# 15 t trackless battery transfer cart

**Who needs it, and why**
- Fabrication and machine shops that move heavy pieces between bays, where no crane runs through and rails can't be laid.
- One person walks beside the cart and steers it.

**Load**
- 15 t, set down by crane. Allow 1.5 times that as a blow.
- Pieces up to 5 m long and 1.8 m wide, lying flat or on four feet of 250 × 250 mm.
- The load's centre lands within 200 mm of the cart's centre line and 300 mm of the deck's middle.

**Size**
- Deck top at most 800 mm above the floor.
- Passes a 2.4 m doorway.
- Turns end for end, loaded, inside a 10.5 m circle.
- At most 6 t empty, for the customers' cranes.

**Driving**
- 20 m/min. Drive power 7 kW, supply 48 V.
- Four hours of loaded driving on one charge.
- Stops within 300 mm from full speed.
- Level indoor concrete, up to 15 mm out of true across the cart's width.
- Grinding dust and wet mopping. The control gear must stay dry.

**Control and charging**
- Wired pendant or radio, never both at once.
- Emergency stop to PL d, ISO 13849-1.
- The customer's charger gives 48 V, up to 80 A, and has a pilot contact. The cart must not drive while plugged in.

**Volume, cost and making**
- 60 a year.
- Build cost at most 20,000 euros.
- Our own shop builds it: steel fabrication with some machining. We can saw plate only up to 1,300 mm wide, and all tooling together may cost 10,000 euros.

The designer's answer:

## What 15 t does to the wheels

I estimate the empty cart at 5.0 t, so 20 t rolls. At 3 % rolling resistance that needs 5.9 kN, or 2.0 kW at 20 m/min. Moving on the level is easy. Turning on the spot and off-centre loads set the sizes.

## Turning inside 10.5 m without steering motors

Powered steering at each wheel would turn the cart in less room, but each wheel then needs a slewing motor, an encoder and moving cables. At 20,000 euros I don't want them. Two fixed drive wheels steer by their difference in speed, and two unpowered swivels follow.

With the drive axle at mid-length the cart would turn in about 6 m, but it would need swivels at both ends. The brief allows 10.5 m, so the drive axle goes 1,800 mm ahead of the middle. The far corner then sweeps √(4.55² + 1.0²) = 4.66 m, a circle of 9.3 m.

The control board limits turning to about 0.06 rad/s, so the rear corners move at 0.28 m/s beside the operator. A half turn takes 52 s.

## Swivels that a loaded cart can swing

One 300 mm wide tyre under 46 kN resists swivelling with about 0.7 × 46 × 0.3 / 4 = 2.4 kN m. Four separate 75 mm wheels roll round each other and need an estimated 0.7 kN m. Each swivel therefore has two wheels on each side of a single 50 mm leg, trailing 210 mm behind a bought slewing bearing. The axle tilts 3.1° each way in the leg, so that all four wheels share the load.

## Keeping both drive wheels on the floor

A rigid frame on four hard supports would take much of the load off a drive wheel on an uneven floor. Both swivels therefore hang from a rocker on a 70 mm pin, which moves 2.0° each way. A floor 15 mm out in opposite senses at the two axles asks for 1.4°.

A free rocker leaves the whole roll moment to the drive axle. With the load 300 mm forward and 200 mm aside, that axle carries about 12 t, and 15 × 0.2 / 1.45 = 2.1 t moves across. The heavy wheel then carries 8.1 t, too much for a tyre rated 8 t, so the drive tyres are specified for 9 t.

A stiff polyurethane spring over each swivel, 8 kN/mm, would take an estimated quarter of this moment, which leaves 7.6 t. But on a floor that asks for 1.4° one spring would be squeezed by 16 mm, to about 129 kN. The empty cart would then stand on three supports, and the loaded one could put 10.6 t on a swivel whose four tyres are rated 9.6 t together. The rocker's springs are therefore soft.

Without any, the rocker would fall onto one stop when the cart hangs from a crane, as its mass lies an estimated 30 mm above its pin. One swivel would then touch the floor 37 mm before the other. The soft springs, an estimated 0.6 kN/mm, hold it level. At 1.4° one is squeezed by 16 mm and presses with 9.6 kN, or 1.0 t. That moves 0.5 t from one swivel to the other, and 1.0 × 0.535 / 1.45 = 0.4 t from one drive wheel to the other.

## Fitting the drives between the wheels

Two 3.5 kW DC motors at 1,500 rpm drive 400 mm wheels through 94:1, which gives 20 m/min. Only 502 mm lies between the centre line and a wheel's inner bearing cap. A 280 mm gearbox with motor, brake and encoder in line needs 750 mm. Helical-bevel gearboxes let the motors lie lengthwise.

Each wheel gets 1,950 N m lasting and 5,300 N m peak. Level rolling takes 590 N m. Swinging both swivels from rest under full load takes an estimated 4,200 N m, still to be tested. The gearbox is rated 4,300 N m lasting and 7,000 N m peak.

The gearbox hangs on the wheel's shaft and carries none of the cart's weight. An arm with a rubber bush holds its torque: 5,300 N m over 415 mm is 12.8 kN. The 42CrMo4 shaft runs in two spherical roller bearings, which forgive a welded frame, and shims level their housings.

## A frame the shop can saw, fold and weld

Two S355 box girders, 300 × 150 × 12 mm, run under the deck. With the whole load at the middle of the 3.8 m between supports they see about 95 MPa, and 145 MPa in the blow. With the load 200 mm aside, one of them may take 0.5 + 0.2 / 0.55 = 86 %, or 250 MPa in the blow; S355 yields at 355 MPa. Ahead of the drive axle's bulkhead they drop to 200 mm deep and pass over the gearboxes.

The 12 mm deck is 5,500 × 2,000 mm. It exceeds the plate saw's width, so it is two 1,000 mm strips, butt welded and ground flush. Folded 6 mm channels hold it up between girders and rails.

Sixty carts a year don't pay for press tools, so covers and boxes are laser cut and folded. Wheel cores and bearing housings are sand cast in ductile iron, which takes three patterns. Turned from solid steel, a drive wheel core would start at 178 kg and end near 70 kg. Casting asks for drafted, filleted dishes in the wheels.

## Four hours on one charge

Four hours at 2.0 kW and 80 % efficiency take 10 kWh. Twenty-four 2 V, 400 Ah lead-acid cells hold 19.2 kWh, of which about 15 can be used. Lithium would save several hundred kilograms, but the 6 t limit doesn't ask for that and the cost aim forbids it. The cells stand in two trays outside the girders, each with its own fuse and plug. With a cover off, a tray slides out sideways.

## One station, one stop

A key switch chooses pendant or radio. A two-channel safety relay watches the stop button, the pendant's stop contacts and, when radio is chosen, the receiver's too. When it drops, the contactor, the direction signals and the spring-applied brakes drop too. The charger's pilot contact and the brakes' hand releases break its supply.

The power gear sits in a gasketed box behind the left rear cover, and the controls in a second box on the right. Cables pass under the girders, and along the cart to the motors, in steel tubes. None crosses a moving joint, because nothing on the rocker is powered.

## Building and servicing it

The frame is welded upside down on the deck, then blasted and painted. Drive units are built on the bench and bolted up from below. The rocker goes in with its spring jacks screwed back; they are then set to 3 mm of preload. Switchgear and trays follow, then the battery is plugged in, and the covers are screwed on last. Bearing housings and rocker pin have grease nipples.

## Check against the brief

- **Payload 15 t:** the girders meet it by calculation, with 250 MPa of 355; fatigue of their welds is still to be worked out. At the load zone's edge the blow adds half of the load's 6.6 t to a drive tyre: 8.1 + 3.3 = 11.4 t, or 11.8 t on a floor out of true, above its 9 t. On a swivel swung sideways it adds half of the load's 5.8 t: 7.9 + 2.9 = 10.8 t, above its tyres' 9.6 t. The makers must confirm both for standstill. The deck under 250 mm feet, the rocker and the swivels are to be proof loaded.
- **Load zone:** an estimated 8.1 t on a drive tyre specified for 9 t, which leaves just a tenth. The tyres must stay 400 × 250 mm, as the bearing housings stand only 8 mm off. Whether that size can be had for 9 t is still to be checked, and the wheel load is to be tested.
- **Deck 5.0 × 1.8 m:** met, 5.5 × 2.0 m. A piece lying 200 mm aside and 300 mm along overhangs by 100 mm and 50 mm, so its feet are to be proof loaded there too.
- **Height 800 mm:** met, 700 mm.
- **Doorway 2.4 m:** met, 2,148 mm over the lifting lugs, or 2,174 mm with such a piece.
- **Turning circle 10.5 m:** met at 9.3 m with a centred load, if the torque estimate holds and the floor gives a friction of 0.4, to be tested wet. Missed from rest at the worst edge of the load zone: the light drive wheel keeps only about 2.4 t and would need a friction of about 0.9. There the turn must begin on the roll, and a 5 m piece sweeps 2 × √(4.6² + 1.1²) = 9.5 m, so 1.0 m is left for that, nearly five times the swivels' trail. Whether they swing within it is to be tested; if not, they need more trail.
- **Empty mass 6 t:** estimated at 5.0 t, to be weighed.
- **Speed, power and voltage:** met, 20 m/min, 7 kW, 48 V.
- **Four hours:** met by calculation, 10 of 15 kWh, to be tested.
- **Stop in 300 mm:** the brakes give 30 kN, or 1.5 m/s². With 0.2 s of delay that is about 100 mm. To be tested.
- **Floor 15 mm out:** met by the rocker, but not shown for the drive tyres until the cart is weighed and they can be had for 9 t. It asks for 1.4°, and the rocker moves 2.0°. With the load 300 mm aft and both swivels swung sideways, their wheels stand 210 mm to one side, and one swivel carries 10.6 × 0.745 / 1.07 + 0.5 = 7.9 t, on four tyres rated 9.6 t together. At the worst edge of the load zone one drive wheel carries 8.1 + 0.4 = 8.5 t, just 6 % under 9 t, and the light one keeps 2.0 t, so that a turn from rest is further off still. The empty cart has an estimated 2 t on its swivels. Swung sideways, the light one keeps only 2 × 0.325 / 1.07 − 0.5 = 0.1 t, so it may lift. The springs' stiffness is to be measured, and softer ones fitted if it does.
- **Dust and water:** both boxes have gaskets and glands, but also an open 6 mm drain in the floor, and the isolator and the charging socket stand outside them. The drains need filters and the isolator a splash guard. To be tested.
- **One station at a time:** met by the key switch.
- **PL d:** the relay itself is rated PL e. The whole chain is to be validated.
- **Charging:** met. The socket is rated 80 A, and its pilot contact blocks driving.
- **Saw width:** met, 1,000 mm strips against 1,300 mm.
- **Build cost and tooling:** not costed; parts, shop hours and patterns must be priced before release. Unpowered swivels, lead-acid cells, folded sheet and only three casting patterns serve them.

Two more weak spots remain. The gearboxes clear the floor by only 50 mm. A heavy piece set on a rear corner of the empty cart can unload the far drive wheel, so loads must go down near the middle. Steel feet under the frame's four corners must catch the cart before it tips. A floor out of true brings a rear corner about 23 mm nearer (1.4° over 0.95 m), so they must hang some 30 mm clear; their gap and strength, and the strength of the rails that would hold them, are still to be worked out for the softly sprung rocker, which gives way sooner than a stiffly sprung one.

The model that follows doesn't have these feet, nor the drains' filters and the isolator's splash guard. It can't be released until it has them, the 9 t drive tyres are found and the cost is worked out.

design.py (build123d, millimetres) builds the pieces and their assembly, and ends with product, the parts list, where each made piece names the folder of its shop programs. Its other words: bodies: what moves as one, the first standing still; joins: how the copies of a body hold; joints: a tree, each at 0 in the pose drawn; after: joints that move first; holds_by: the pair that keeps a setting, or hand, or load; lifts_off: kept on by its weight, or free to be pulled out; stops: copies that meet at the end of a range; couples: gears, screws, belts and cables; rolls: how it runs on the floor; springs: their two ends; cables: drawn only; order: each copy with the way it comes from, and how far; show: about six seconds of the product at work; along: threaded on before the wire is fixed; carries: the load of its use; yearly: how many are made in a year; spec: the ratings, loads, sizes and flows of such a product; drives: what moves each axis; tools: tool points with their payload; unit: two parts of one bought reducer or screw; tolerances: datums, sizes and fits that matter, by piece. Part 1 of 5:

FILE: design.py
"""Trackless battery transfer cart, 15 t: two driven wheels at +x, two four-wheel swivels on a rocker at -x, the control box toward -y."""

import math

from build123d import *


# ---------------------------------------------------------------- deck and frame
LENGTH, WIDTH, HEIGHT = 5500, 2000, 700
DECK_T = 12
DECK_STRIP = WIDTH / 2  # two strips, butt welded and ground flush: the saw takes 1300 at most
UNDER = HEIGHT - DECK_T
OVERHANG = 20
RAIL_H, RAIL_B, RAIL_T = 190, 70, 8
RAIL_X, RAIL_Y = LENGTH / 2 - OVERHANG, WIDTH / 2 - OVERHANG
RAIL_LOW, RAIL_MID = UNDER - RAIL_H, UNDER - RAIL_H / 2
GIRDER_H, GIRDER_B, GIRDER_T, GIRDER_R, GIRDER_Y = 300, 150, 12, 24, 275
GIRDER_IN, GIRDER_OUT, GIRDER_LOW = GIRDER_Y - GIRDER_B / 2, GIRDER_Y + GIRDER_B / 2, UNDER - GIRDER_H
THIN, MIDDLE, THICK, HEAVY = 10, 15, 25, 30  # the plates of the frame and the running gear
GIRDER_END = RAIL_X - RAIL_B - THIN
NOSE_H = 200  # ahead of the bolster's bulkhead the girders are shallower, and pass over the gearboxes
NOSE_LOW = UNDER - NOSE_H
VENT_D, HOLD_DOWN_D = 12, 8  # vents; holes by which large plates are screwed to the mill's table
ROW_T, ROW_R, TONGUE_H = 6, 8, 150  # folded channels under the deck
ROW_FOLD = [((ROW_T - RAIL_H) / 2, RAIL_B), ((ROW_T - RAIL_H) / 2, ROW_T / 2), ((RAIL_H - ROW_T) / 2, ROW_T / 2), ((RAIL_H - ROW_T) / 2, RAIL_B)]
ROW_GAUGE, ROW_BOLTS = 46, (800, 870)  # bolt holes in the flanges: from the web's back, and across the cart
WELD_NUT_HOLE, WELD_NUT_COLLAR = 12.5, 1.1  # DIN 929 M10
LUG_X, LUG_Z, LUG_R, LUG_OUT, LUG_HOLE = 2180, 653, 34, 60, 32
BOX_ROWS, PANEL_ROWS = (-340, 100), (-920, -340)  # over the control box and the power box
TRAY_ROWS = {1: (BOX_ROWS[1], 970), -1: (505, 1375)}  # left and right; each tray comes out between two cover hangers
HANGER_ROW = -1500  # here the rocker's front hanger stands between the girders
ROWS = [(-LUG_X, 1, 1), (HANGER_ROW, 1, 1), (PANEL_ROWS[0], 1, 1), (BOX_ROWS[0], 1, 1), (BOX_ROWS[1], 1, -1), (TRAY_ROWS[-1][0], 1, 1), (TRAY_ROWS[1][1], -1, -1), (TRAY_ROWS[-1][1], -1, -1), (LUG_X, -1, -1)]  # the web's back; the way the flanges point, left and right
GUSSET, GUSSET_TOE = 85, 10
ROW_FLAT = ROW_T + ROW_R  # where a flange's flat begins
CONDUIT_D, CONDUIT_T, CONDUIT_L, GUIDE_L = 50, 4, 2100, 100
END_BUSH_L, END_BUSH_LIP, END_BUSH_WALL = 12, 3, 2  # keeps the cables off the tubes' edges
CONDUIT_Z, GUIDE_Z = RAIL_LOW - CONDUIT_D / 2, GIRDER_LOW - CONDUIT_D / 2
FRONT_CONDUIT_Y, REAR_CONDUIT_Y = 100, GIRDER_IN - CONDUIT_D / 2  # the front ones pass between the gearboxes
FRONT_CONDUIT, REAR_CONDUIT = 0, -2550  # where they begin
LEFT_GUIDES = {"control": -850, "left motor": -740, "right motor": -440, "feed": -200, "link": 60}  # where cables cross under a girder
RIGHT_GUIDES = {"control": -200, "feed": 230, "link": 470}
SIDES, HANDS = (1, -1), ("left", "right")
CLEAR = {4: 4.5, 6: 6.6, 8: 9, 10: 11, 12: 13.5, 16: 17.5, 20: 22}  # clearance holes, ISO 273 medium
PITCH = {4: 0.7, 6: 1, 8: 1.25, 10: 1.5, 12: 1.75, 16: 2, 20: 2.5}

# ---------------------------------------------------------------- posts and covers
INSET = 15
SKIRT_X, SKIRT_Y = RAIL_X - INSET, RAIL_Y - INSET
POST_LEG, POST_H, POST_T, POST_R = 265, 300, 8, 12
POST_FOLD = [(POST_T / 2, POST_LEG), (POST_T / 2, POST_T / 2), (POST_LEG, POST_T / 2)]
POST_MID = RAIL_LOW - POST_H / 2
POST_BOLT_X, POST_BOLT_Y, POST_BOLT_Z = 2500, 725, (455, 225)
HANGER_B, HANGER_T, HANGER_L, HANGER_GAUGE, HANGER_PITCH = 50, 8, 240, 20, 170  # angle behind the covers
HANGER_MID = RAIL_LOW - HANGER_L / 2
COVER_T, COVER_R, COVER_TOP, COVER_END = 2.5, 2.5, 495, 2530
COVER_LIP = 15  # folded in along the lower edge
SIDE_COVER_H, END_COVER_H, END_COVER_W = 305, 320, 1500
SLOT_W, SLOT_PITCH, SLOTS = 20, 50, 3
SIDE_SLOT_L, SIDE_SLOT_Z, END_SLOT_L, END_SLOT_Z, END_SLOT_Y = 180, 335, 200, 315, 265
ARCH_W, ARCH_H, ARCH_Z = 100, 160, 275
BOX_X, BOX_W, BOX_H, GAP = -115, 480, 300, 90
BOX_LEFT, BOX_RIGHT = BOX_X - BOX_W / 2, BOX_X + BOX_W / 2
LEFT_SLOTS, LEFT_HANGER = (520, 1770), 1030
TAB_X, TAB_H = 1600, 60  # one more bolt at the top of each left cover
SIDE_COVERS = {  # side, from, to, middles of the slots, hangers as (heel, the way the drilled leg points)
    "Right rear cover": (-1, -COVER_END, BOX_LEFT - 2, (-2010, -950), [(-1550, -1), (-1550, 1), (-510, -1)]),
    "Right front cover": (-1, BOX_RIGHT + GAP, COVER_END, (835, 2040), [(350, 1), (1470, -1), (1470, 1)]),
    "Left rear cover": (1, -COVER_END, -1, [-x for x in LEFT_SLOTS], [(-LEFT_HANGER, -1), (-LEFT_HANGER, 1), (0, -1)]),
    "Left front cover": (1, 1, COVER_END, LEFT_SLOTS, [(0, 1), (LEFT_HANGER, -1), (LEFT_HANGER, 1)]),
}
BEACON_X, BEACON_Z, BEACON_D, BEACON_BASE_H, BEACON_LENS_D, BEACON_LENS_H = 2670, 265, 70, 30, 64, 100
BEACON_BOLTS, BRACKET_T, BRACKET_W, BRACKET_DEEP, BRACKET_BACK = 40, 6, 70, 87, 48
BEACON_FOLD = [(BEACON_Z - BRACKET_T / 2, BRACKET_DEEP), (BEACON_Z - BRACKET_T / 2, BRACKET_T / 2), (RAIL_LOW - BRACKET_T / 2, BRACKET_T / 2), (RAIL_LOW - BRACKET_T / 2, BRACKET_DEEP)]

# ---------------------------------------------------------------- drive units; along the shaft, 0 is the wheel's middle
DRIVE_X, DRIVE_Y, DRIVE_D, DRIVE_W = 1800, 725, 400, 250
DRIVE_Z = DRIVE_D / 2
TREAD_T, BAND_T, BAND_STRAIN, BAND_LAP, PILOT_L, PILOT_PLAY = 25, 5, 0.001, 0.1, 25, 0.2  # the pilot leads the tyre onto its seat
DRIVE_RIM, DRIVE_HUB_D, DRIVE_HUB_L = DRIVE_D - 2 * (TREAD_T + BAND_T), 160, 170
RIM_T, WEB_T, CORE_DRAFT, CORE_FILLET = 18, 30, 2, 10
WHEEL_SEAT, COLLAR_D, JOURNAL_D, SEAL_LAND, GEAR_SEAT = 100, 110, 90, 80, 70
SLIP, TIGHT, LEAD_IN = 0.03, 0.02, 1  # on the shaft's diameter; the chamfer of ends and bores
WHEEL_PRESS = 0.08  # H7/s6, which holds 6000 N m at its loosest without the key
ROLLER_OD, ROLLER_W, ROLLER_FLOAT, ROLLER_PLAY = 160, 40, 2, 0.05  # bearing 22218 in a G7 seat
HOUSING_FACE, HOUSING_W, HOUSING_D, HOUSING_H, HOUSING_SHOULDER, HOUSING_SEAL = DRIVE_W / 2 + 8, 75, 210, 160, 25, 130
FOOT_L, FOOT_T, FOOT_BOLTS, SPOT_D, HOUSING_DRAFT = 340, 35, 280, 44, 1.5
GREASE_THREAD, GREASE_PITCH, GREASE_BORE, GREASE_TAP, GREASE_CROSS = 16, 1.5, 14.5, 12, 6  # for nipples to DIN 3404
OUTLET_THREAD, OUTLET_PITCH, PORT_X, PORT_SPOT, PORT_DEEP = 10, 1, 101, 28, 15  # the housing's grease ports, one on each flank
PORTS = [(1, HOUSING_SHOULDER + (ROLLER_W + ROLLER_FLOAT) / 2, GREASE_THREAD, GREASE_PITCH), (-1, HOUSING_SHOULDER - GREASE_CROSS, OUTLET_THREAD, OUTLET_PITCH)]  # in at the bearing's groove, out between bearing and seal
CAP_T, CAP_PCD, CAP_BORE, CAP_FLOOR, CAP_THREAD = 15, 185, 145, 5, 20
SPIGOT_OUTER, SPIGOT_INNER, INNER_SEAL, INNER_SEAL_DEPTH = 9.8, 5, 100, 12
OUTER_BEARING = HOUSING_FACE + HOUSING_SHOULDER
INNER_BEARING = -OUTER_BEARING - ROLLER_FLOAT
FINE_PITCH, RELIEF_W, RELIEF_DEEP = 2, 4, 1.5  # of the shaft nuts' threads
SHAFT_NUT, SHAFT_WASHER = (120, 16, 10, 4), (108, 126, 1.75, 10, 86.5)  # KM 18: outside, thickness, slots' width and depth; MB 18: ring, tabs, thickness, inner tab's width, bore to it
WASHER_TABS, TAB_PLAY, TAB_SLOT_L = 17, 0.5, 40
SHAFT_WASHER_Z = OUTER_BEARING + ROLLER_W
SHAFT_TOP = SHAFT_WASHER_Z + SHAFT_NUT[1] + 3
CIRCLIP_T, GROOVE_D, GROOVE_W = 3, 86.5, 3.15  # DIN 471
GROOVE_Z = INNER_BEARING - ROLLER_W - GROOVE_W
GEARBOX_Y, GEARBOX_W, GEARBOX_HUB_L, GEARBOX_HUB_D, RATIO = 300, 280, 300, 100, 94  # frame size 97
GEARBOX_BACK, GEARBOX_FRONT, GEARBOX_DOWN, GEARBOX_UP, GEARBOX_PCD, GEARBOX_THREAD = 160, 277, 150, 265, 220, 26
GEAR_SHOULDER = GEARBOX_Y + GEARBOX_HUB_L / 2 - DRIVE_Y
SHAFT_END = GEAR_SHOULDER - GEARBOX_HUB_L + 5
END_WASHER_D, END_WASHER_T, END_THREAD = 90, 25, 36
WHEEL_KEY, GEAR_KEY = (28, 16, 140, 10, 6.4), (20, 12, 220, 7.5, 4.9)  # DIN 6885: width, height, length, depth in shaft and hub
MOTOR_KEY, BRAKE_KEY = (8, 7, 50, 4, 3.3), (8, 7, 20, 4, 3.3)
KEY_PRESS = 0.04  # keyways P9
WHEEL_KEY_Z, GEAR_KEY_Z, MOTOR_KEY_Z = -1, GEARBOX_Y - DRIVE_Y, -30
MOTOR_OUT, MOTOR_UP, MOTOR_D, MOTOR_L = 395, 32, 180, 380
FLANGE_D, FLANGE_PCD, FLANGE_SPIGOT, FLANGE_T, MOTOR_SHAFT, MOTOR_SHAFT_L, INPUT_FLANGE_T = 250, 215, 180, 13, 28, 60, 20  # IEC FF215
MOTOR_POST_Z, MOTOR_POST_OUT, MOTOR_POST_PITCH = 320, 125, 40
BRAKE_D, BRAKE_L, BRAKE_PCD, BRAKE_BORE, BRAKE_HUB_D, BRAKE_HUB_L, BRAKE_DISC, BRAKE_PLATE, BRAKE_GAP, BRAKE_SLEEVE = 148, 54.9, 132, 25, 42, 25, 10, 8, 0.3, 11
RELEASE_Z, RELEASE_YOKE, RELEASE_W, RELEASE_L, RELEASE_SWING = 36, 90, 20, 220, 10  # the brake's hand lever
MONITOR_SIZE, MONITOR_PLUNGER = (28, 22, 14), 2  # the switch that the lever holds shut at rest
MONITOR_Y, MONITOR_Z = RELEASE_YOKE - 7, RELEASE_Z - RELEASE_W / 2 - MONITOR_PLUNGER - MONITOR_SIZE[2] / 2
ENCODER_D, ENCODER_L, ENCODER_BORE, ENCODER_FLAT, ENCODER_BOLTS = 58, 32, 12, 5, 72
TETHER_H, TETHER_T, TETHER_W = 4, 0.4, 12  # the spring plate that keeps the encoder from turning
ARM_REACH, ARM_RISE, ARM_EYE, BUSH_D, BUSH_L = 400, 110, 50, 60, 50  # torque arm
EYE_SHIM_D, EYE_SHIM_T = 50, 4  # picked on assembly, to fill the fork on each side of the bush
EYE_HOLE, EYE_FLOAT, FORK_R, FORK_TOP = 21, 5, 40, 130  # the lugs' slots run along the arm, and take the welded frame's scatter each way
ARM_Y = GEARBOX_Y + GEARBOX_W / 2 + MIDDLE / 2
EYE_X, EYE_Z = DRIVE_X - ARM_REACH, DRIVE_Z + ARM_RISE
BOLSTER_HALF, BOLSTER_END, BOLSTER_WEB_LOW, PAD_L, PAD_PLAY = 175, 950, 420, 420, 0.5
BOLSTER_STEP = (460, 510)  # between these the front plates come down from the noses to the pads
NOSE_X = DRIVE_X - BOLSTER_HALF
BULKHEAD_X = NOSE_X - MIDDLE
SHIM_T = 2  # picked from 1 to 3 on assembly, to level the axle on the welded frame
PAD_SEAT = DRIVE_Z + HOUSING_H + SHIM_T - (GIRDER_LOW - HEAVY)

# ---------------------------------------------------------------- rocker and swivels
# Four narrow wheels roll round each other, so a loaded swivel turns with 700 N m. To swing both from rest, scrub the drive tyres and roll takes
# 4200 N m on each drive wheel; once they have swung, the cart turns on the spot with 1700. Each axle tilts in its leg, so that its wheels share the load.
SWIVEL_X, SWIVEL_Y, TRAIL, IDLER_D, IDLER_W, IDLER_GAP = -2000, 535, 210, 320, 75, 4
IDLER_Z = IDLER_D / 2
IDLER_RIM, IDLER_HUB_D, IDLER_BORE, IDLER_PILOT_L = IDLER_D - 2 * (TREAD_T + BAND_T), 146, 100, 15
BALL_BORE, BALL_OD, BALL_W, BALL_D, BALL_SHOULDERS, BALL_RECESS, BALL_PRESS = 60, 110, 22, 15, (75.5, 94.5), 3, 0.03  # bearing 6212 C3 in an N7 seat, which the pressed-on tyre closes a little more
BALL_SEAT = IDLER_W / 2 - BALL_RECESS - BALL_W
LEG_T, LEG_L, LEG_BOSS, LEG_HEEL, LEG_KNEE, LEG_GAP, CROWN_LOW, CROWN_W = 50, 220, 80, 75, 60, 8, 315, 280
IDLER_STEPS = [LEG_T / 2 + LEG_GAP + IDLER_W / 2 + k * (IDLER_W + IDLER_GAP) for k in range(2)]  # from the leg's middle to each wheel's
SLEEVE_OD, SLEEVE_ID, SPACER_L, TUBE_L = 72, 60.2, IDLER_GAP + 2 * BALL_RECESS, 2 * BALL_SEAT  # what a nut clamps with the inner rings against the axle's boss
AXLE_BOSS_D, AXLE_BOSS_HALF, AXLE_THREAD = 75, LEG_T / 2 + LEG_GAP + BALL_RECESS, 55
AXLE_NUT, AXLE_WASHER = (75, 11, 7, 3), (67, 81, 1.5, 8, 52.5)  # KM 11 and MB 11
AXLE_WASHER_Z = IDLER_STEPS[-1] + BALL_SEAT + BALL_W + SPACER_L
AXLE_TIP = AXLE_WASHER_Z + AXLE_NUT[1] + 4
TILT_SLOT_W, TILT_SLOT_PLAY = AXLE_BOSS_D + 0.3, 2.5  # the leg's slot guides the axle's boss, and its ends stop it
TILT_STOP = (LEG_T / 2, (TILT_SLOT_W + TILT_SLOT_PLAY) / 2)
TILT = math.degrees(math.atan2(TILT_STOP[1], TILT_STOP[0]) - math.asin(AXLE_BOSS_D / 2 / math.hypot(*TILT_STOP)))
TILT_PIN_D, TILT_PIN_L, TILT_BUSH_D, TILT_BUSH_L, TILT_BUSH_IN, PULLER_THREAD = 30, 140, 34, 30, 3, 12
TILT_HOLE = [(TILT_PIN_D, TILT_PIN_L + 1), (TILT_PIN_D - 0.5, TILT_PIN_L + 4)]  # bored and drilled: diameter, depth
LOCK_PIN_D, LOCK_PIN_WALL, LOCK_PIN_END, LOCK_PIN_SLOT, LOCK_PIN_IN = 8, 1.5, 1.8, 0.96, 25  # ISO 8752, through leg and tilt pin
PIN_GREASE = 80
KEEPER_L, KEEPER_W, KEEPER_BOLTS, KEEPER_PLAY, KEEPER_GAP = 100, 40, 60, 0.2, 1
SLEW_OD, SLEW_ID, SLEW_TRACK, SLEW_BALL, SLEW_H, SLEW_STEP, SLEW_OUTER_PCD, SLEW_INNER_PCD, SLEW_BOLTS, SLEW_THREAD = 330, 170, 250, 22, 60, 12, 298, 202, 8, 38
SLEW_SPIGOT, RECESS, RECESS_PLAY = SLEW_TRACK - 8, 2, 0.2
SLEW_Z = CROWN_LOW + HEAVY - RECESS
SWIVEL_PAD_T, SWIVEL_PAD_W = 50, 340
SWIVEL_PAD_Z = SLEW_Z + SLEW_H - RECESS
SWIVEL_PAD_TOP = SWIVEL_PAD_Z + SWIVEL_PAD_T
PIVOT_Z, ROCKER_HALF, ROCKER_TOP, ROCKER_WAIST, ROCKER_TOE = 270, 400, 465, 367, 385
ROCKER_BELLY, ROCKER_NECK_R, ROCKER_CORNER_R = (300, 160), 30, 12  # the wheels swing under the edge that rises from the belly
ROCKER_TUBE_D, ROCKER_TUBE_ID, ROCKER_TUBE_L = 110, 80, 980  # the bushes' seats lie outside the cheeks' welds
PIN_D, PIN_PLAY, PIN_SLOT_DEEP, PIVOT_BOSS = 70, 0.4, 8, 80  # pressing the bushes in takes up 0.08 of the play; the rest allows for the bow of the welded tube
PIVOT_BORE = PIN_D + 0.5  # the hangers are bored loose and welded on a mandrel; the play takes what the welds pull
BRONZE_D, BRONZE_L, BRONZE_FLANGE_D, BRONZE_FLANGE_T, BRONZE_PRESS, END_PLAY = 85, 55, 105, 8, 0.1, 2
PIVOT_IN = ROCKER_TUBE_L / 2 + BRONZE_FLANGE_T + END_PLAY
PIVOT_OUT = PIVOT_IN + HEAVY
PIN_HALF = PIVOT_OUT + 18
STOP_L, STOP_W = 60, 70
STOP_TIP = (GIRDER_Y + STOP_W / 2, GIRDER_LOW - THIN - PIVOT_Z)
ROCK = math.degrees(math.atan2(STOP_TIP[1], STOP_TIP[0]) - math.asin((ROCKER_WAIST - PIVOT_Z) / math.hypot(*STOP_TIP)))
SPRING_D, SPRING_BORE, SPRING_L, SPRING_PRELOAD = 125, 27, 80, 3  # soft, 0.6 kN a mm: the rocker follows the floor, and hangs level when the cart is lifted
GUIDE_PIN_D, GUIDE_PIN_L, GUIDE_PIN_DEEP, GUIDE_PIN_END = 25, 70, 25, 2.5  # ISO 2338 m6
JACK_D, JACK_T, JACK_NECK, JACK_FLATS, JACK_HEX, JACK_THREAD, JACK_L = 140, 15, 22, 36, 15, 30, 125  # a machine foot, upside down; it sets the preload once the rocker is pinned
JACK_PIVOT_D, JACK_PIVOT_L = 12, 10  # the stem turns on the pad, which stands still on the spring; the bought foot's retaining ring is left out
JACK_NUT = (46, 15)  # ISO 8675
JACK_Z = SWIVEL_PAD_TOP + SPRING_L - SPRING_PRELOAD
SEAT_L, SEAT_W, SEAT_T, SEAT_Z, SPRING_BEAM_H = 160, 150, 40, 590, 90  # a spanner swings under the beams

# ---------------------------------------------------------------- battery
CELL_L, CELL_W, CELL_H, CELLS_ALONG, CELLS_ACROSS = 176, 158, 320, 4, 3
POST_D, CELL_POST_H, POST_THREAD = 22, 8, 22  # terminal posts, tapped M10
LINK_T, LINK_W, SHORT_LINK, LONG_LINK = 3, 25, CELL_L / 2, CELL_W
BOOT_D, BOOT_SKIRT, BOOT_H, BOOT_EYE, BOOT_AXIS, BOOT_OUT = 32, 7, 14, 4, 5, 45  # the insulated head of a connector or lug, from the top of its post
TRAY_T, TRAY_L, TRAY_W, TRAY_FLANGE, TRAY_Z, TRAY_WALL_H, DRAIN_D = 4, 720, 490, 45, 115, 310, 20
TRAY_Y, TRAY_LEAD_IN = GIRDER_OUT + TRAY_W / 2, (60, 20)  # it stops against the girder; its flanges' inner corners are cut back
RUNNER_B, RUNNER_T, RUNNER_L, RUNNER_Y, RUNNER_HEEL = 50, 6, 460, 670, 18  # the angles that a tray rides on
TRAY_H = RAIL_LOW - RUNNER_B + RUNNER_T + TRAY_T - TRAY_Z
TRAY_HALF = [((TRAY_L - TRAY_T) / 2, TRAY_T / 2), ((TRAY_L - TRAY_T) / 2, TRAY_H - TRAY_T / 2), (TRAY_L / 2 + TRAY_FLANGE, TRAY_H - TRAY_T / 2)]
TRAY_FOLD = [*[(-y, z) for y, z in TRAY_HALF[::-1]], *TRAY_HALF]
TRAY_BOLT = (TRAY_ROWS[1][1] - TRAY_ROWS[1][0]) / 2 - ROW_GAUGE
CELL_TOP = TRAY_T + CELL_H + CELL_POST_H
PACKER_L, PACKER_H, PACKER_T = 440, 200, 6  # foam, squeezed to 4 between the cells and each wall
PLUG_Z, PLUG_W, PLUG_T, PLUG_POLES, PLUG_BOLTS, PLUG_NOSE = 305, 100, 44, 44, 50, 40  # battery connector, DIN 43589, 320 A
PLUG_BACK, PLUG_JOINT, PLUG_END, PLUG_PAD = -45, 85, 185, (80, 40)  # along the mated pair, from the middle of its screws
BIG_LUG, SMALL_LUG, WIRE_LUG = (18.5, 2.6, 46, 12.4, 9.8, 18), (16, 2, 36, 9, 7, 13), (15, 0.8, 30, 4.6, 2.4, 8)  # palm width and thickness, length, tube, bore, barrel
BATTERY_CABLE, MOTOR_CABLE = 13, 10  # 50 and 25 mm2

# ---------------------------------------------------------------- power box behind the left rear cover, in its plane: u aft, v up
PANEL_X, PANEL_Y, PANEL_V, PANEL_T, EAR_T = -520, 770, 342, 10, 7
PANEL_HANGER_L = 270  # its bolts stand 15 clear of the hood's roof
HOOD_W, HOOD_H, HOOD_DEEP, HOOD_T, HOOD_FLANGE, HOOD_FLANGE_T, HOOD_PITCH = 780, 264, 137, 2, 20, 3, 190
HOOD_FOLD = [((HOOD_T - HOOD_H) / 2, HOOD_DEEP), ((HOOD_T - HOOD_H) / 2, HOOD_T / 2), ((HOOD_H - HOOD_T) / 2, HOOD_T / 2), ((HOOD_H - HOOD_T) / 2, HOOD_DEEP)]
PANEL_W, PANEL_H = HOOD_W + 2 * HOOD_FLANGE, HOOD_H + 2 * HOOD_FLANGE
GASKET_T, GASKET_GAP, WEEP_D = 5, 3.5, 6  # foam, free and squeezed; the drain in each box's floor
CONTROLLER_U, CONTROLLER_V, CONTROLLER_W, CONTROLLER_L, CONTROLLER_H, CONTROLLER_BOLTS, CONTROLLER_POST_H = 90, 312, 125, 190, 63, (100, 174), 75
CONTROLLERS = [(CONTROLLER_U + side * LONG_LINK / 2, CONTROLLER_V) for side in SIDES]
B_PLUS, B_MINUS, MOTOR_A, MOTOR_B = 55, 15, -25, -65
SOCKET_U, SOCKET_V, SOCKET_H = 42, -45, 73
CONTACTOR_POSTS, CONTACTOR_BOLTS, FUSE_POSTS, FUSE_BOLTS, FUSE_SIZE = 50, 90, 60, 116, (96, 40, 66)
CONTACTOR = (CONTROLLERS[1][0] - LONG_LINK - CONTACTOR_POSTS / 2, CONTROLLER_V + B_PLUS)
FEED = (CONTACTOR[0] - CONTACTOR_POSTS / 2, CONTACTOR[1])  # the contactor's post on the battery's side
FUSE = (FEED[0] - SHORT_LINK - FUSE_POSTS / 2, FEED[1])
CONVERTER, CONVERTER_SIZE, CONVERTER_BOLTS = (FUSE[0], 256), (100, 75, 32), 116
STRIP, STRIP_SIZE, STRIP_BOLTS, POLES, POLE_PITCH, POLE_ROWS = (CONTROLLER_U, 440), (214, 30, 26), 230, 26, 8, 14  # a pole for each core to J1 and J7, one between the ready contacts and one between the release switches
GLAND_D, GLAND_PITCH, GLAND_REACH, TOP_ROW = 20, 1.5, 90, STRIP[1] + POLE_ROWS / 2  # a gland lies so far from its terminal
PANEL_GLANDS = {
    "feed": (FEED[0] - 85, FEED[1] + 85), "return": (CONTROLLERS[1][0] - GLAND_REACH, CONTROLLER_V + B_MINUS),
    "charge plus": (FUSE[0] - FUSE_POSTS / 2, TOP_ROW), "charge minus": (CONTROLLERS[0][0] + GLAND_REACH, CONTROLLER_V + B_MINUS),
    **{f"{hand} {name}": (u + side * (GLAND_REACH + out), CONTROLLER_V + v) for hand, side, (u, _) in zip(HANDS, SIDES, CONTROLLERS)
       for name, out, v in (("motor A", 0, MOTOR_A), ("motor B", 0, MOTOR_B), ("encoder", 40, SOCKET_V))},
    **{name: (u, TOP_ROW) for name, u in (("beacon", -125), ("left brake", -90), ("right brake", -55), ("supply", 250), ("commands", 290))},
}

# ---------------------------------------------------------------- control box, in its plane: x along the cart, z up
BOX_T, BOX_FRAME_T, BOX_DEEP = 2, 4, 200
BOX_Z, BOX_BACK = RAIL_LOW - BOX_H / 2, -SKIRT_Y + BOX_DEEP
BOX_SHELL_DEEP = BOX_DEEP - BOX_FRAME_T
BOX_FOLD = [((BOX_T - BOX_H) / 2, BOX_SHELL_DEEP), ((BOX_T - BOX_H) / 2, BOX_T / 2), ((BOX_H - BOX_T) / 2, BOX_T / 2), ((BOX_H - BOX_T) / 2, BOX_SHELL_DEEP)]
LEAF_W, LEAF_H, LEAF_Z, LEAF_LAP = 226, 274, 344, 14  # the door and the panel beside it
DOOR_X, CONTROLS_X = BOX_X - 1 - LEAF_W / 2, BOX_X + 1 + LEAF_W / 2
HINGE_D, HINGE_L, HINGE_PIN, HINGE_LIFT, HINGE_PITCH, DOOR_SWING = 10, 40, 5.5, 14, 190, 180.8
HINGE_OFF, HINGE_WEB_L = HINGE_D / 2 + 1, 15  # each half stands on a web, 1 clear of the other's plate
HINGE_X, HINGE_Y = DOOR_X - LEAF_W / 2 - HINGE_OFF, -SKIRT_Y - GASKET_GAP - HINGE_OFF
DOOR_STOP, DOOR_STOP_SIZE = (DOOR_X - 50, LEAF_Z + LEAF_H / 2 - LEAF_LAP - 2), (40, 9)  # 2 under the frame: the shut door can't be lifted off its pins
LOCK, LOCK_D, LOCK_FLAT, LOCK_L, LOCK_CAM, LOCK_CAM_W = (-150, LEAF_Z), 19, 16, 16, 35, 16
DEVICE_HOLE, DEVICE_D = 22.3, 22  # IEC 60947-5-1
STOP_BUTTON, KEY_SWITCH, START_BUTTON, LAMP, VOLTMETER = (10, 385), (-15, 320), (45, 320), (-10, 255), (-70, 440)
CONTROLS_BOLTS = (LEAF_W - LEAF_LAP, LEAF_H - LEAF_LAP)
GLAND_Z, GLANDS = 230, (-310, -205, -115, 40)  # beacon, supply, commands, charger interlock
PENDANT, ANTENNA = (60, -930), (-40, -810)  # under the box, x and y
RECEIVER, RECEIVER_SIZE, RECEIVER_BOLTS = (10, 400), (120, 90, 35), (100, 70)
SAFETY, SAFETY_SIZE, SAFETY_BOLTS = (82, 290), (22.5, 100, 115), 80  # safety relay
BOARD, BOARD_W, BOARD_H, BOARD_T, BOARD_BOLTS, STANDOFF_H, STANDOFF_D = (-229, 372), 190, 180, 1.6, (89, 168), 12, 7.1
BOARD_PLUGS = {"J1": (-44, -79), "J2": (-86, 52), "J3": (71, -79), "J4": (-44, 79), "J5": (44.5, 79), "J6": (85, 31), "J7": (33, -79), "J8": (85, -44)}  # middles of the headers
ISOLATOR_T, ISOLATOR_Y, ISOLATOR_W, ISOLATOR_H, ISOLATOR_LEG, ISOLATOR_Z = 3, -880, 160, 250, 105, 360  # bracket deep in the gap
ISOLATOR_FOLD = [(ISOLATOR_T / 2, ISOLATOR_LEG), (ISOLATOR_T / 2, ISOLATOR_T / 2), (ISOLATOR_W, ISOLATOR_T / 2)]
ISOLATOR, ISOLATOR_POSTS, ISOLATOR_POST_H, ISOLATOR_BOLTS, ISOLATOR_HOLE = (175, 430), 40, 60, 54, 48
CHARGE_SOCKET, CHARGE_NOSE, BRACKET_BOLT_OUT, BRACKET_BOLT_PITCH = (ISOLATOR[0], 290), 30, 90, 200

UP = (Align.CENTER, Align.CENTER, Align.MIN)
DOWN = (Align.CENTER, Align.CENTER, Align.MAX)


# ================================================================ helpers
def across(x, y, z, way):
    """A place whose z points across the cart, and whose y is up."""
    return Plane((x, y, z), x_dir=(-way, 0, 0), z_dir=(0, way, 0)).location


def along(x, y, z, way):
    """A place whose z points along the cart, and whose y is up."""
    return Plane((x, y, z), x_dir=(0, way, 0), z_dir=(way, 0, 0)).location


def folded(corners, t, r):
    """Section of folded sheet round its middle line."""
    with BuildSketch() as section:
        with BuildLine():
            FilletPolyline(*corners, radius=r + t / 2)
        trace(line_width=t)
    return section.sketch


def steps(start, *lands, bore=False, c=LEAD_IN):
    """Turned outline as (r, z), from lands (diameter, the z where it ends); edges that stand out are chamfered."""
    way, points = -1 if bore else 1, []
    for k, (d, end) in enumerate(lands):
        low = min(c, way * (d - lands[k - 1][0]) / 2) if k else c
        high = min(c, way * (d - lands[k + 1][0]) / 2) if k < len(lands) - 1 else c
        points += [(d / 2 - way * low, start), (d / 2, start + low)] if low > 0 else [(d / 2, start)]
        points += [(d / 2, end - high), (d / 2 - way * high, end)] if high > 0 else [(d / 2, end)]
        start = end
    return [p for p, q in zip(points, [None, *points]) if q is None or math.dist(p, q) > 1e-6]


def half_section(outside, inside=None):
    """The face between two turned outlines, or between one and the axis."""
    with BuildSketch(Plane.XZ) as section:
        Polygon(*outside, *(inside or [(0, outside[0][1]), (0, outside[-1][1])])[::-1], align=None)
    return section.sketch


def circle_of(pcd, count, start=0):
    return [(pcd / 2 * math.cos(a), pcd / 2 * math.sin(a)) for a in (math.radians(start + 360 * k / count) for k in range(count))]


def grid_of(u, v):
    return [(a * u / 2, b * v / 2) for a in ((-1, 1) if u else (0,)) for b in ((-1, 1) if v else (0,))]


def tangent(r, point, way):
    """Where a line from the point touches a circle about the origin, on its left or right as seen from there."""
    angle = math.atan2(point[1], point[0]) + way * math.acos(r / math.hypot(*point))
    return r * math.cos(angle), r * math.sin(angle)


def key_seat(d, key, z):
    """Where a key lies in a shaft along z: on the floor of its keyway, toward +y."""
    return Plane((0, d / 2 - key[3], z), x_dir=(0, 0, 1), z_dir=(0, 1, 0))


def mouth_of(part, d):
    """The upper edge of a bore along z."""
    return part.edges().filter_by(GeomType.CIRCLE).filter_by(lambda edge: abs(edge.radius - d / 2) < 1e-6).group_by(Axis.Z)[-1]


def keyway(d, key):
    """Section of a hub's keyway, toward +y."""
    with BuildSketch() as section:
        Rectangle(key[0], d / 2 + key[4], align=(Align.CENTER, Align.MIN))
    return section.sketch


# ================================================================ frame
def make_deck_plate():
    with BuildPart() as plate:
        with BuildSketch():
            Rectangle(LENGTH, DECK_STRIP)
        extrude(amount=DECK_T)
    return plate.part


def rail(length):
    """Channel on its back, mitred at both ends."""
    with BuildPart() as channel:
        with BuildSketch(Plane.XZ):
            Polygon((-length / 2, 0), (length / 2, 0), (length / 2 - RAIL_B, RAIL_B), (RAIL_B - length / 2, RAIL_B), align=None)
        extrude(amount=RAIL_H / 2, both=True)
        with Locations((0, 0, RAIL_T)):
            Box(length, RAIL_H - 2 * RAIL_T, RAIL_B, align=UP, mode=Mode.SUBTRACT)
    return channel.part


def make_side_rail():
    return rail(2 * RAIL_X)


def make_end_rail():
    return rail(2 * RAIL_Y)


def hollow_section(high, start, end):
    with BuildPart() as girder:
        with BuildSketch(Plane.YZ.offset(start)):
            RectangleRounded(GIRDER_B, high, GIRDER_R)
            RectangleRounded(GIRDER_B - 2 * GIRDER_T, high - 2 * GIRDER_T, GIRDER_R - GIRDER_T, mode=Mode.SUBTRACT)
        extrude(amount=end - start)
    return girder.part


def make_girder():
    return hollow_section(GIRDER_H, -GIRDER_END, BULKHEAD_X)


def make_girder_nose():
    return hollow_section(NOSE_H, NOSE_X, GIRDER_END)


def end_plate(high):
    with BuildPart() as plate:
        with BuildSketch():
            RectangleRounded(GIRDER_B, high, GIRDER_R)
            with Locations((0, GIRDER_T + VENT_D / 2 - high / 2 + 2)):
                Circle(VENT_D / 2, mode=Mode.SUBTRACT)  # vents and drains the girder
        extrude(amount=THIN)
    return plate.part


def make_girder_end_plate():
    return end_plate(GIRDER_H)


def make_nose_end_plate():
    return end_plate(NOSE_H)


def make_outrigger():
    span = RAIL_Y - RAIL_B - GIRDER_OUT
    with BuildPart() as channel:
        with BuildSketch(Plane.YZ):
            add(folded(ROW_FOLD, ROW_T, ROW_R))
        extrude(amount=span)
        with Locations((span, 0, 0)):
            Box(RAIL_B - RAIL_T, TONGUE_H, ROW_T, align=(Align.MIN, Align.CENTER, Align.MIN))  # reaches into the rail
        with BuildSketch(Plane.XZ):
            with Locations(*[(y - GIRDER_OUT, ROW_GAUGE) for y in ROW_BOLTS]):
                Circle(WELD_NUT_HOLE / 2)
        extrude(amount=RAIL_H, both=True, mode=Mode.SUBTRACT)
    return channel.part


def make_cross_member():
    with BuildPart() as channel:
        with BuildSketch(Plane.YZ):
            add(folded(ROW_FOLD, ROW_T, ROW_R))
        extrude(amount=GIRDER_IN, both=True)
    return channel.part


def make_gusset():
    with BuildPart() as plate:
        with BuildSketch():
            Polygon((0, 0), (0, -GUSSET), (GUSSET_TOE, -GUSSET), (GUSSET, -GUSSET_TOE), (GUSSET, 0), align=None)
        extrude(amount=THIN)
    return plate.part


def girder_toes(low, *faces):
    """Toes that follow the girders' lower corners round to their flanges; each face is (y, the way into the girder)."""
    with BuildSketch() as toes:
        with Locations(*[(y + way * GIRDER_R / 4, low + GIRDER_R / 2) for y, way in faces]):
            Rectangle(GIRDER_R / 2, GIRDER_R)
        with Locations(*[(y + way * GIRDER_R, low + GIRDER_R) for y, way in faces]):
            Circle(GIRDER_R, mode=Mode.SUBTRACT)
    return toes.sketch


def conduit_holes():
    with BuildSketch() as holes:
        with Locations(*[(side * FRONT_CONDUIT_Y, CONDUIT_Z) for side in SIDES]):
            Circle(CONDUIT_D / 2 + 1)
    return holes.sketch


def bolster_end():
    """Outline of a bolster plate's outer end, upward, with the tongue that reaches into the rail."""
    tips, web, tongue = RAIL_Y - RAIL_B, RAIL_Y - RAIL_T, TONGUE_H / 2
    return [(BOLSTER_END, GIRDER_LOW), (BOLSTER_END, RAIL_LOW), (tips, RAIL_LOW), (tips, RAIL_MID - tongue), (web, RAIL_MID - tongue), (web, RAIL_MID + tongue), (tips, RAIL_MID + tongue), (tips, UNDER)]


def make_bolster_bulkhead():
    """The bolster's rear wall, from rail to rail; the girders butt on one face and their noses on the other."""
    with BuildPart() as plate:
        with BuildSketch():
            Polygon(*bolster_end(), *[(-u, v) for u, v in bolster_end()[::-1]], align=None)
            add(conduit_holes(), mode=Mode.SUBTRACT)
        extrude(amount=MIDDLE)
    return plate.part


def make_bolster_plate():
    with BuildPart() as plate:
        with BuildSketch() as outline:
            Polygon((GIRDER_OUT, NOSE_LOW), (BOLSTER_STEP[0], NOSE_LOW), (BOLSTER_STEP[1], GIRDER_LOW), *bolster_end(), (GIRDER_OUT, UNDER), align=None)
            fillet(outline.vertices().sort_by_distance((BOLSTER_STEP[0], NOSE_LOW))[0], 50)
            add(girder_toes(NOSE_LOW, (GIRDER_OUT, -1)))
        extrude(amount=MIDDLE)
    return plate.part


def conduit_notches():
    with BuildSketch() as notches:
        with Locations((-GIRDER_IN, CONDUIT_Z), (GIRDER_IN, CONDUIT_Z)):
            SlotOverall(2 * CONDUIT_D + 2, CONDUIT_D + 2)
    return notches.sketch


def make_bolster_tie():
    with BuildPart() as plate:
        with BuildSketch():
            with Locations((0, UNDER - NOSE_H / 2)):
                Rectangle(2 * GIRDER_IN, NOSE_H)
            add(girder_toes(NOSE_LOW, (GIRDER_IN, 1), (-GIRDER_IN, -1)))
            add(conduit_holes(), mode=Mode.SUBTRACT)
        extrude(amount=MIDDLE)
    return plate.part


def make_bolster_web():
    with BuildPart() as plate:
        with BuildSketch():
            Rectangle(2 * BOLSTER_HALF, UNDER - BOLSTER_WEB_LOW, align=(Align.CENTER, Align.MAX))
        extrude(amount=MIDDLE)
    return plate.part


def make_bearing_pad():
    with BuildPart() as pad:
        Box(PAD_L, HOUSING_W, HEAVY, align=UP)
        with Locations((0, 0, HEAVY)):
            Box(FOOT_L + PAD_PLAY, HOUSING_W, PAD_SEAT, align=DOWN, mode=Mode.SUBTRACT)  # its shoulders locate the housing's foot
        with Locations(*grid_of(FOOT_BOLTS, 0)):
            Hole(20 / 2)
    return pad.part


def make_housing_shim():
    with BuildPart() as shim:
        with BuildSketch():
            RectangleRounded(FOOT_L - 2, HOUSING_W, 3)
            with Locations(*grid_of(FOOT_BOLTS, 0)):
                Circle(CLEAR[20] / 2, mode=Mode.SUBTRACT)
        extrude(amount=SHIM_T)
    return shim.part


def make_torque_lug():
    """About the arm's eye; it is welded into the corner of bulkhead and deck."""
    front, low, top = BULKHEAD_X - EYE_X, GIRDER_LOW - EYE_Z, UNDER - EYE_Z
    with BuildPart() as plate:
        with BuildSketch():
            Circle(FORK_R)
            Polygon(tangent(FORK_R, (front - FORK_TOP, top), 1), (0, 0), tangent(FORK_R, (front, low), -1), (front, low), (front, top), (front - FORK_TOP, top), align=None)
            SlotCenterToCenter(2 * EYE_FLOAT, EYE_HOLE, rotation=-math.degrees(math.atan2(ARM_RISE, ARM_REACH)), mode=Mode.SUBTRACT)
        extrude(amount=THIN)
    return plate.part


def make_torque_shim():
    with BuildPart() as shim:
        with BuildSketch():
            Circle(EYE_SHIM_D / 2)
            Circle(EYE_HOLE / 2, mode=Mode.SUBTRACT)
        extrude(amount=EYE_SHIM_T)
    return shim.part


PIN_KEEPER = PIN_D / 2 - PIN_SLOT_DEEP + KEEPER_GAP + KEEPER_W / 2
HANGER_HOLD_DOWNS = [(u, GIRDER_LOW + GIRDER_H / 2 + v - 50) for u, v in grid_of(220, 240)]


def make_pivot_hanger():
    with BuildPart() as plate:
        with BuildSketch() as outline:
            Polygon((-GIRDER_IN, UNDER), (-GIRDER_IN, GIRDER_LOW), (-PIVOT_BOSS, PIVOT_Z - PIVOT_BOSS), (PIVOT_BOSS, PIVOT_Z - PIVOT_BOSS), (GIRDER_IN, GIRDER_LOW), (GIRDER_IN, UNDER), align=None)
            fillet(outline.vertices().group_by(Axis.Y)[0], PIVOT_BOSS)
            add(girder_toes(GIRDER_LOW, (GIRDER_IN, 1), (-GIRDER_IN, -1)))
            add(conduit_notches(), mode=Mode.SUBTRACT)
        extrude(amount=HEAVY)
        with Locations((0, PIVOT_Z)):
            Hole(PIVOT_BORE / 2)
        chamfer(mouth_of(plate, PIVOT_BORE), LEAD_IN)
        with Locations(*[(u, PIVOT_Z + PIN_KEEPER) for u, _ in grid_of(KEEPER_BOLTS, 0)]):
            Hole(12 / 2)
        with Locations(*HANGER_HOLD_DOWNS):
            Hole(HOLD_DOWN_D / 2)
    return plate.part


def make_rocker_stop():
    with BuildPart() as block:
        Box(STOP_L, STOP_W, THIN, align=UP)
    return block.part


def make_spring_beam():
    """From the girder to the rail, with a tongue that reaches into it."""
    tips, web, low, tongue = RAIL_Y - RAIL_B, RAIL_Y - RAIL_T, UNDER - SPRING_BEAM_H, RAIL_MID + TONGUE_H / 2
    with BuildPart() as plate:
        with BuildSketch():
            Polygon((GIRDER_OUT, low), (web, low), (web, tongue), (tips, tongue), (tips, UNDER), (GIRDER_OUT, UNDER), align=None)
        extrude(amount=MIDDLE)
    return plate.part


def make_spring_seat():
    with BuildPart() as seat:
        Box(SEAT_L, SEAT_W, SEAT_T, align=UP)
        Hole(JACK_THREAD / 2)
    return seat.part


def tube(length):
    with BuildPart() as pipe:
        with BuildSketch():
            Circle(CONDUIT_D / 2)
            Circle(CONDUIT_D / 2 - CONDUIT_T, mode=Mode.SUBTRACT)
        extrude(amount=length)
    return pipe.part


def make_conduit():
    return tube(CONDUIT_L)


def make_cable_guide():
    return tube(GUIDE_L)


def make_end_bush():
    bore = CONDUIT_D - 2 * CONDUIT_T
    return turned(steps(-END_BUSH_L, (bore, 0), (CONDUIT_D, END_BUSH_LIP), c=0.5), steps(-END_BUSH_L, (bore - 2 * END_BUSH_WALL, END_BUSH_LIP), bore=True))  # without the ribs that grip the tube


def make_lifting_lug():
    with BuildPart() as lug:
        with BuildSketch():
            Rectangle(LUG_OUT, 2 * LUG_R, align=(Align.MIN, Align.CENTER))
            with Locations((LUG_OUT, 0)):
                Circle(LUG_R)
                Circle(LUG_HOLE / 2, mode=Mode.SUBTRACT)
            split(bisect_by=Plane.YZ)
        extrude(amount=THICK)
    return lug.part


def post_holes(hand):
    """Tapped holes of a corner post, as (mouth, the way in): two in the side leg, two in the end leg."""
    heights = [hand * (z - POST_MID) for z in POST_BOLT_Z]
    return [((u, SKIRT_X - POST_BOLT_X, 0), (0, 0, 1)) for u in heights] + [((u, 0, SKIRT_Y - POST_BOLT_Y), (0, 1, 0)) for u in heights]


def corner_post(hand):
    with BuildPart() as post:
        with BuildSketch(Plane.YZ):
            add(folded(POST_FOLD, POST_T, POST_R))
        extrude(amount=POST_H / 2, both=True)
        with Locations(*[Plane(mouth, z_dir=way) for mouth, way in post_holes(hand)]):
            Cylinder(8 / 2, POST_T, align=UP, mode=Mode.SUBTRACT)
    return post.part


def make_corner_post():
    return corner_post(1)


def make_mirrored_corner_post():
    return corner_post(-1)


def hanger_angle(length):
    with BuildPart() as angle:
        with BuildSketch(Plane.YZ):
            Polygon((0, 0), (HANGER_B, 0), (HANGER_B, HANGER_T), (HANGER_T, HANGER_T), (HANGER_T, HANGER_B), (0, HANGER_B), align=None)
        extrude(amount=length / 2, both=True)
        with Locations(*[(u, HANGER_GAUGE) for u, _ in grid_of(HANGER_PITCH, 0)]):
            Hole(8 / 2)
    return angle.part


def make_cover_hanger():
    return hanger_angle(HANGER_L)


def make_panel_hanger():
    return hanger_angle(PANEL_HANGER_L)


TAB_BOLT_Z = HANGER_MID + HANGER_PITCH / 2


def make_cover_tab():
    """About its bolt."""
    with BuildPart() as tab:
        with Locations((0, RAIL_LOW - TAB_BOLT_Z)):
            Box(HANGER_B, TAB_H, HANGER_T, align=(Align.CENTER, Align.MAX, Align.MIN))
        Hole(8 / 2)
    return tab.part


def make_beacon_bracket():
    with BuildPart() as bracket:
        with BuildSketch(Plane.YZ):
            add(folded(BEACON_FOLD, BRACKET_T, BRACKET_T))
        extrude(amount=BRACKET_W / 2, both=True)
        with Locations(*[Plane((u, BEACON_Z, BRACKET_BACK), z_dir=(0, 1, 0)) for u, _ in grid_of(BEACON_BOLTS, 0)]):
            Hole(CLEAR[6] / 2, BRACKET_T)
    return bracket.part


# ================================================================ covers
def cover_fold(height):
    low = COVER_TOP - height + COVER_T / 2
    return [(low, COVER_LIP), (low, COVER_T / 2), (COVER_TOP, COVER_T / 2)]


def side_cover_bolts(name):
    """(x, z) of a side cover's bolts: two in the corner post, two in each hanger, and on the left one in a tab."""
    side, start, end, _, hangers = SIDE_COVERS[name]
    return [*[(math.copysign(POST_BOLT_X, start + end), z) for z in POST_BOLT_Z], *[(x + way * HANGER_GAUGE, HANGER_MID + v) for x, way in hangers for _, v in grid_of(0, HANGER_PITCH)],
            *([(math.copysign(TAB_X, start + end), TAB_BOLT_Z)] if side > 0 else [])]


def side_cover(name):
    side, start, end, slots, _ = SIDE_COVERS[name]
    with BuildPart() as cover:
        with BuildSketch(Plane.YZ.offset(min(side * start, side * end))):
            add(folded(cover_fold(SIDE_COVER_H), COVER_T, COVER_R))
        extrude(amount=end - start)
        with BuildSketch():
            with Locations(*[(side * x, SIDE_SLOT_Z) for x in slots]):
                with GridLocations(0, SLOT_PITCH, 1, SLOTS):
                    SlotOverall(SIDE_SLOT_L, SLOT_W)
            with Locations(*[(side * x, z) for x, z in side_cover_bolts(name)]):
                Circle(CLEAR[10] / 2)  # a size over, for the scatter of the welded frame
        extrude(amount=COVER_T, mode=Mode.SUBTRACT)
    return cover.part


def make_right_rear_cover():
    return side_cover("Right rear cover")


def make_right_front_cover():
    return side_cover("Right front cover")


def make_left_rear_cover():
    return side_cover("Left rear cover")


def make_left_front_cover():
    return side_cover("Left front cover")

def make_end_cover():
    with BuildPart() as cover:
        with BuildSketch(Plane.YZ):
            add(folded(cover_fold(END_COVER_H), COVER_T, COVER_R))
        extrude(amount=END_COVER_W / 2, both=True)
        with BuildSketch():
            with Locations((0, END_SLOT_Z)):
                with GridLocations(2 * END_SLOT_Y, SLOT_PITCH, 2, SLOTS):
                    SlotOverall(END_SLOT_L, SLOT_W)
            with Locations((0, ARCH_Z)):
                Rectangle(ARCH_W, ARCH_H - ARCH_W / 2, align=(Align.CENTER, Align.MIN))
            with Locations((0, ARCH_Z + ARCH_H - ARCH_W / 2)):
                Circle(ARCH_W / 2)
            with Locations(*[(s * POST_BOLT_Y, z) for s in SIDES for z in POST_BOLT_Z]):
                Circle(CLEAR[10] / 2)
        extrude(amount=COVER_T, mode=Mode.SUBTRACT)
    return cover.part


# ================================================================ drive unit
def wheel_dish(rim, hub, width):
    """Section of the cast dish on one side of a wheel's web, drafted and filleted."""
    high = width / 2 + 10
    lean = (high - WEB_T / 2) * math.tan(math.radians(CORE_DRAFT))
    with BuildSketch(Plane.XZ) as dish:
        Polygon((hub / 2, high), (hub / 2 + lean, WEB_T / 2), (rim / 2 - RIM_T - lean, WEB_T / 2), (rim / 2 - RIM_T, high), align=None)
        fillet(dish.vertices().group_by(Axis.Y)[0], CORE_FILLET)
    return dish.sketch


def tyre_seat(rim, width, pilot):
    return steps(-width / 2, (rim * (1 + BAND_STRAIN), width / 2 - pilot), (rim - PILOT_PLAY, width / 2))


DRIVE_CORE = tyre_seat(DRIVE_RIM, DRIVE_W, PILOT_L), steps(-DRIVE_HUB_L / 2, (WHEEL_SEAT, DRIVE_HUB_L / 2), bore=True)


def make_drive_wheel_core():
    with BuildPart() as core:
        revolve(half_section(DRIVE_CORE[0]), Axis.Z)
        with BuildPart(mode=Mode.SUBTRACT):
            revolve(wheel_dish(DRIVE_RIM, DRIVE_HUB_D, DRIVE_W), Axis.Z)
            with Locations((0, 0, DRIVE_HUB_L / 2)):
                Cylinder(DRIVE_HUB_D / 2 + CORE_FILLET, DRIVE_W / 2, align=UP)  # the hub stands back from the rim
            mirror(about=Plane.XY)
        revolve(half_section(DRIVE_CORE[1]), Axis.Z, mode=Mode.SUBTRACT)
        extrude(keyway(WHEEL_SEAT, WHEEL_KEY), amount=DRIVE_HUB_L / 2, both=True, mode=Mode.SUBTRACT)
    return core.part


def tyre_band(rim, width):
    with BuildPart() as band:
        Cylinder(rim / 2 + BAND_T, width)
        Cylinder((rim * (1 + BAND_STRAIN) - BAND_LAP) / 2, width, mode=Mode.SUBTRACT)  # sold with the rim's nominal bore, 0.34 or 0.26 tight; drawn stretched on its seat
    return band.part


def tyre_tread(d, width):
    with BuildPart() as tread:
        with BuildSketch(Plane.XZ) as section:
            Polygon((d / 2 - TREAD_T, -width / 2), (d / 2, 4 - width / 2), (d / 2, width / 2 - 4), (d / 2 - TREAD_T, width / 2), align=None)
            fillet(section.vertices().group_by(Axis.X)[-1], 8)
        revolve(axis=Axis.Z)
    return tread.part


SHAFT_LANDS = [(GEAR_SEAT - SLIP, GEAR_SHOULDER), (SEAL_LAND, GROOVE_Z - 6), (JOURNAL_D + TIGHT, INNER_BEARING), (COLLAR_D, -DRIVE_HUB_L / 2),
               (WHEEL_SEAT + WHEEL_PRESS, DRIVE_HUB_L / 2 - 2), (JOURNAL_D + TIGHT, SHAFT_WASHER_Z - RELIEF_W / 2), (JOURNAL_D, SHAFT_TOP)]
SHAFT_GROOVES = [(GROOVE_D, GROOVE_Z, GROOVE_W), (JOURNAL_D - 2 * RELIEF_DEEP, SHAFT_WASHER_Z - RELIEF_W, RELIEF_W)]  # circlip; relief of the M90 x 2 thread
SHAFT_KEYS = [(WHEEL_SEAT, WHEEL_KEY, WHEEL_KEY_Z), (GEAR_SEAT, GEAR_KEY, GEAR_KEY_Z)]


def tapped_hole(d, pitch, thread, deep, point=140):
    """A blind hole from z = 0 down, as a solid to cut away: the thread at its major diameter, the core drill and its point."""
    core = (d - pitch) / 2
    with BuildSketch(Plane.XZ) as section:
        Polygon((0, 0), (d / 2, 0), (d / 2, -thread), (core, -thread), (core, -deep), (0, -deep - core / math.tan(math.radians(point / 2))), align=None)
    with BuildPart() as hole:
        revolve(section.sketch, Axis.Z)
    return hole.part


def tab_slot(d, washer, z):
    """The slot for the inner tab of a washer that lies at z, as (its middle, its width, the height of its floor); it runs out at the shaft's end."""
    width = washer[3] + 2 * TAB_PLAY
    return z - 1 + (TAB_SLOT_L - width) / 2, width, washer[4] - d / 2 - TAB_PLAY


def tab_slot_cut(d, washer, z):
    middle, width, floor = tab_slot(d, washer, z)
    with BuildPart() as slot:
        with BuildSketch(Plane((0, floor, middle), x_dir=(0, 0, 1), z_dir=(0, 1, 0))):
            SlotOverall(TAB_SLOT_L, width)
        extrude(amount=d / 2)
    return slot.part


def make_drive_shaft():
    with BuildPart() as shaft:
        revolve(half_section(steps(SHAFT_END, *SHAFT_LANDS)), Axis.Z)
        for d, z, w in SHAFT_GROOVES:
            revolve(half_section([(COLLAR_D / 2, z), (COLLAR_D / 2, z + w)], [(d / 2, z), (d / 2, z + w)]), Axis.Z, mode=Mode.SUBTRACT)
        for d, key, z in SHAFT_KEYS:
            with BuildSketch(key_seat(d, key, z)):
                SlotOverall(key[2], key[0] - KEY_PRESS)
            extrude(amount=key[1], mode=Mode.SUBTRACT)
        add(tab_slot_cut(JOURNAL_D, SHAFT_WASHER, SHAFT_WASHER_Z), mode=Mode.SUBTRACT)
        with Locations(Location((0, 0, SHAFT_END), (180, 0, 0))):
            add(tapped_hole(20, PITCH[20], END_THREAD, END_THREAD + 10), mode=Mode.SUBTRACT)
    return shaft.part


def turned(outside, inside):
    with BuildPart() as ring:
        revolve(half_section(outside, inside), Axis.Z)
    return ring.part


WHEEL_SPACER = steps(0, (COLLAR_D, OUTER_BEARING - DRIVE_HUB_L / 2)), steps(0, (JOURNAL_D + 0.2, OUTER_BEARING - DRIVE_HUB_L / 2), bore=True)
END_WASHER = steps(0, (END_WASHER_D, END_WASHER_T)), steps(0, (21, END_WASHER_T), bore=True)


def make_wheel_spacer():
    return turned(*WHEEL_SPACER)


def make_end_washer():
    return turned(*END_WASHER)


HOUSING_BORE = steps(0, (HOUSING_SEAL, HOUSING_SHOULDER), (ROLLER_OD + ROLLER_PLAY, HOUSING_W), bore=True)


def housing_casting(stock):
    """The housing as cast, with stock on its faces and foot; it is widest at the cap's side, where the mould parts."""
    top, ledge, half = HOUSING_H + stock + 2, HOUSING_H - FOOT_T - 4, FOOT_L / 2 + stock + 2
    with BuildPart() as casting:
        with BuildSketch(Plane.XY.offset(HOUSING_W + stock)) as outline:
            with BuildLine():
                Polyline((HOUSING_D / 2, 0), (HOUSING_D / 2, ledge), (half, ledge), (half, top), (-half, top), (-half, ledge), (-HOUSING_D / 2, ledge), (-HOUSING_D / 2, 0))
                CenterArc((0, 0), HOUSING_D / 2, 180, 180)
            make_face()
            fillet([v for v in outline.vertices() if abs(v.Y - ledge) < 1e-6 and abs(v.X) < HOUSING_D / 2 + 1], CORE_FILLET)
        extrude(amount=HOUSING_W + 2 * stock, dir=(0, 0, -1), taper=HOUSING_DRAFT)
    return casting.part


HOUSING_STOCK = 3
PORT_SEATS = [Plane((flank * PORT_X, 0, z), x_dir=(0, 1, 0), z_dir=(flank, 0, 0)).location for flank, z, _, _ in PORTS]
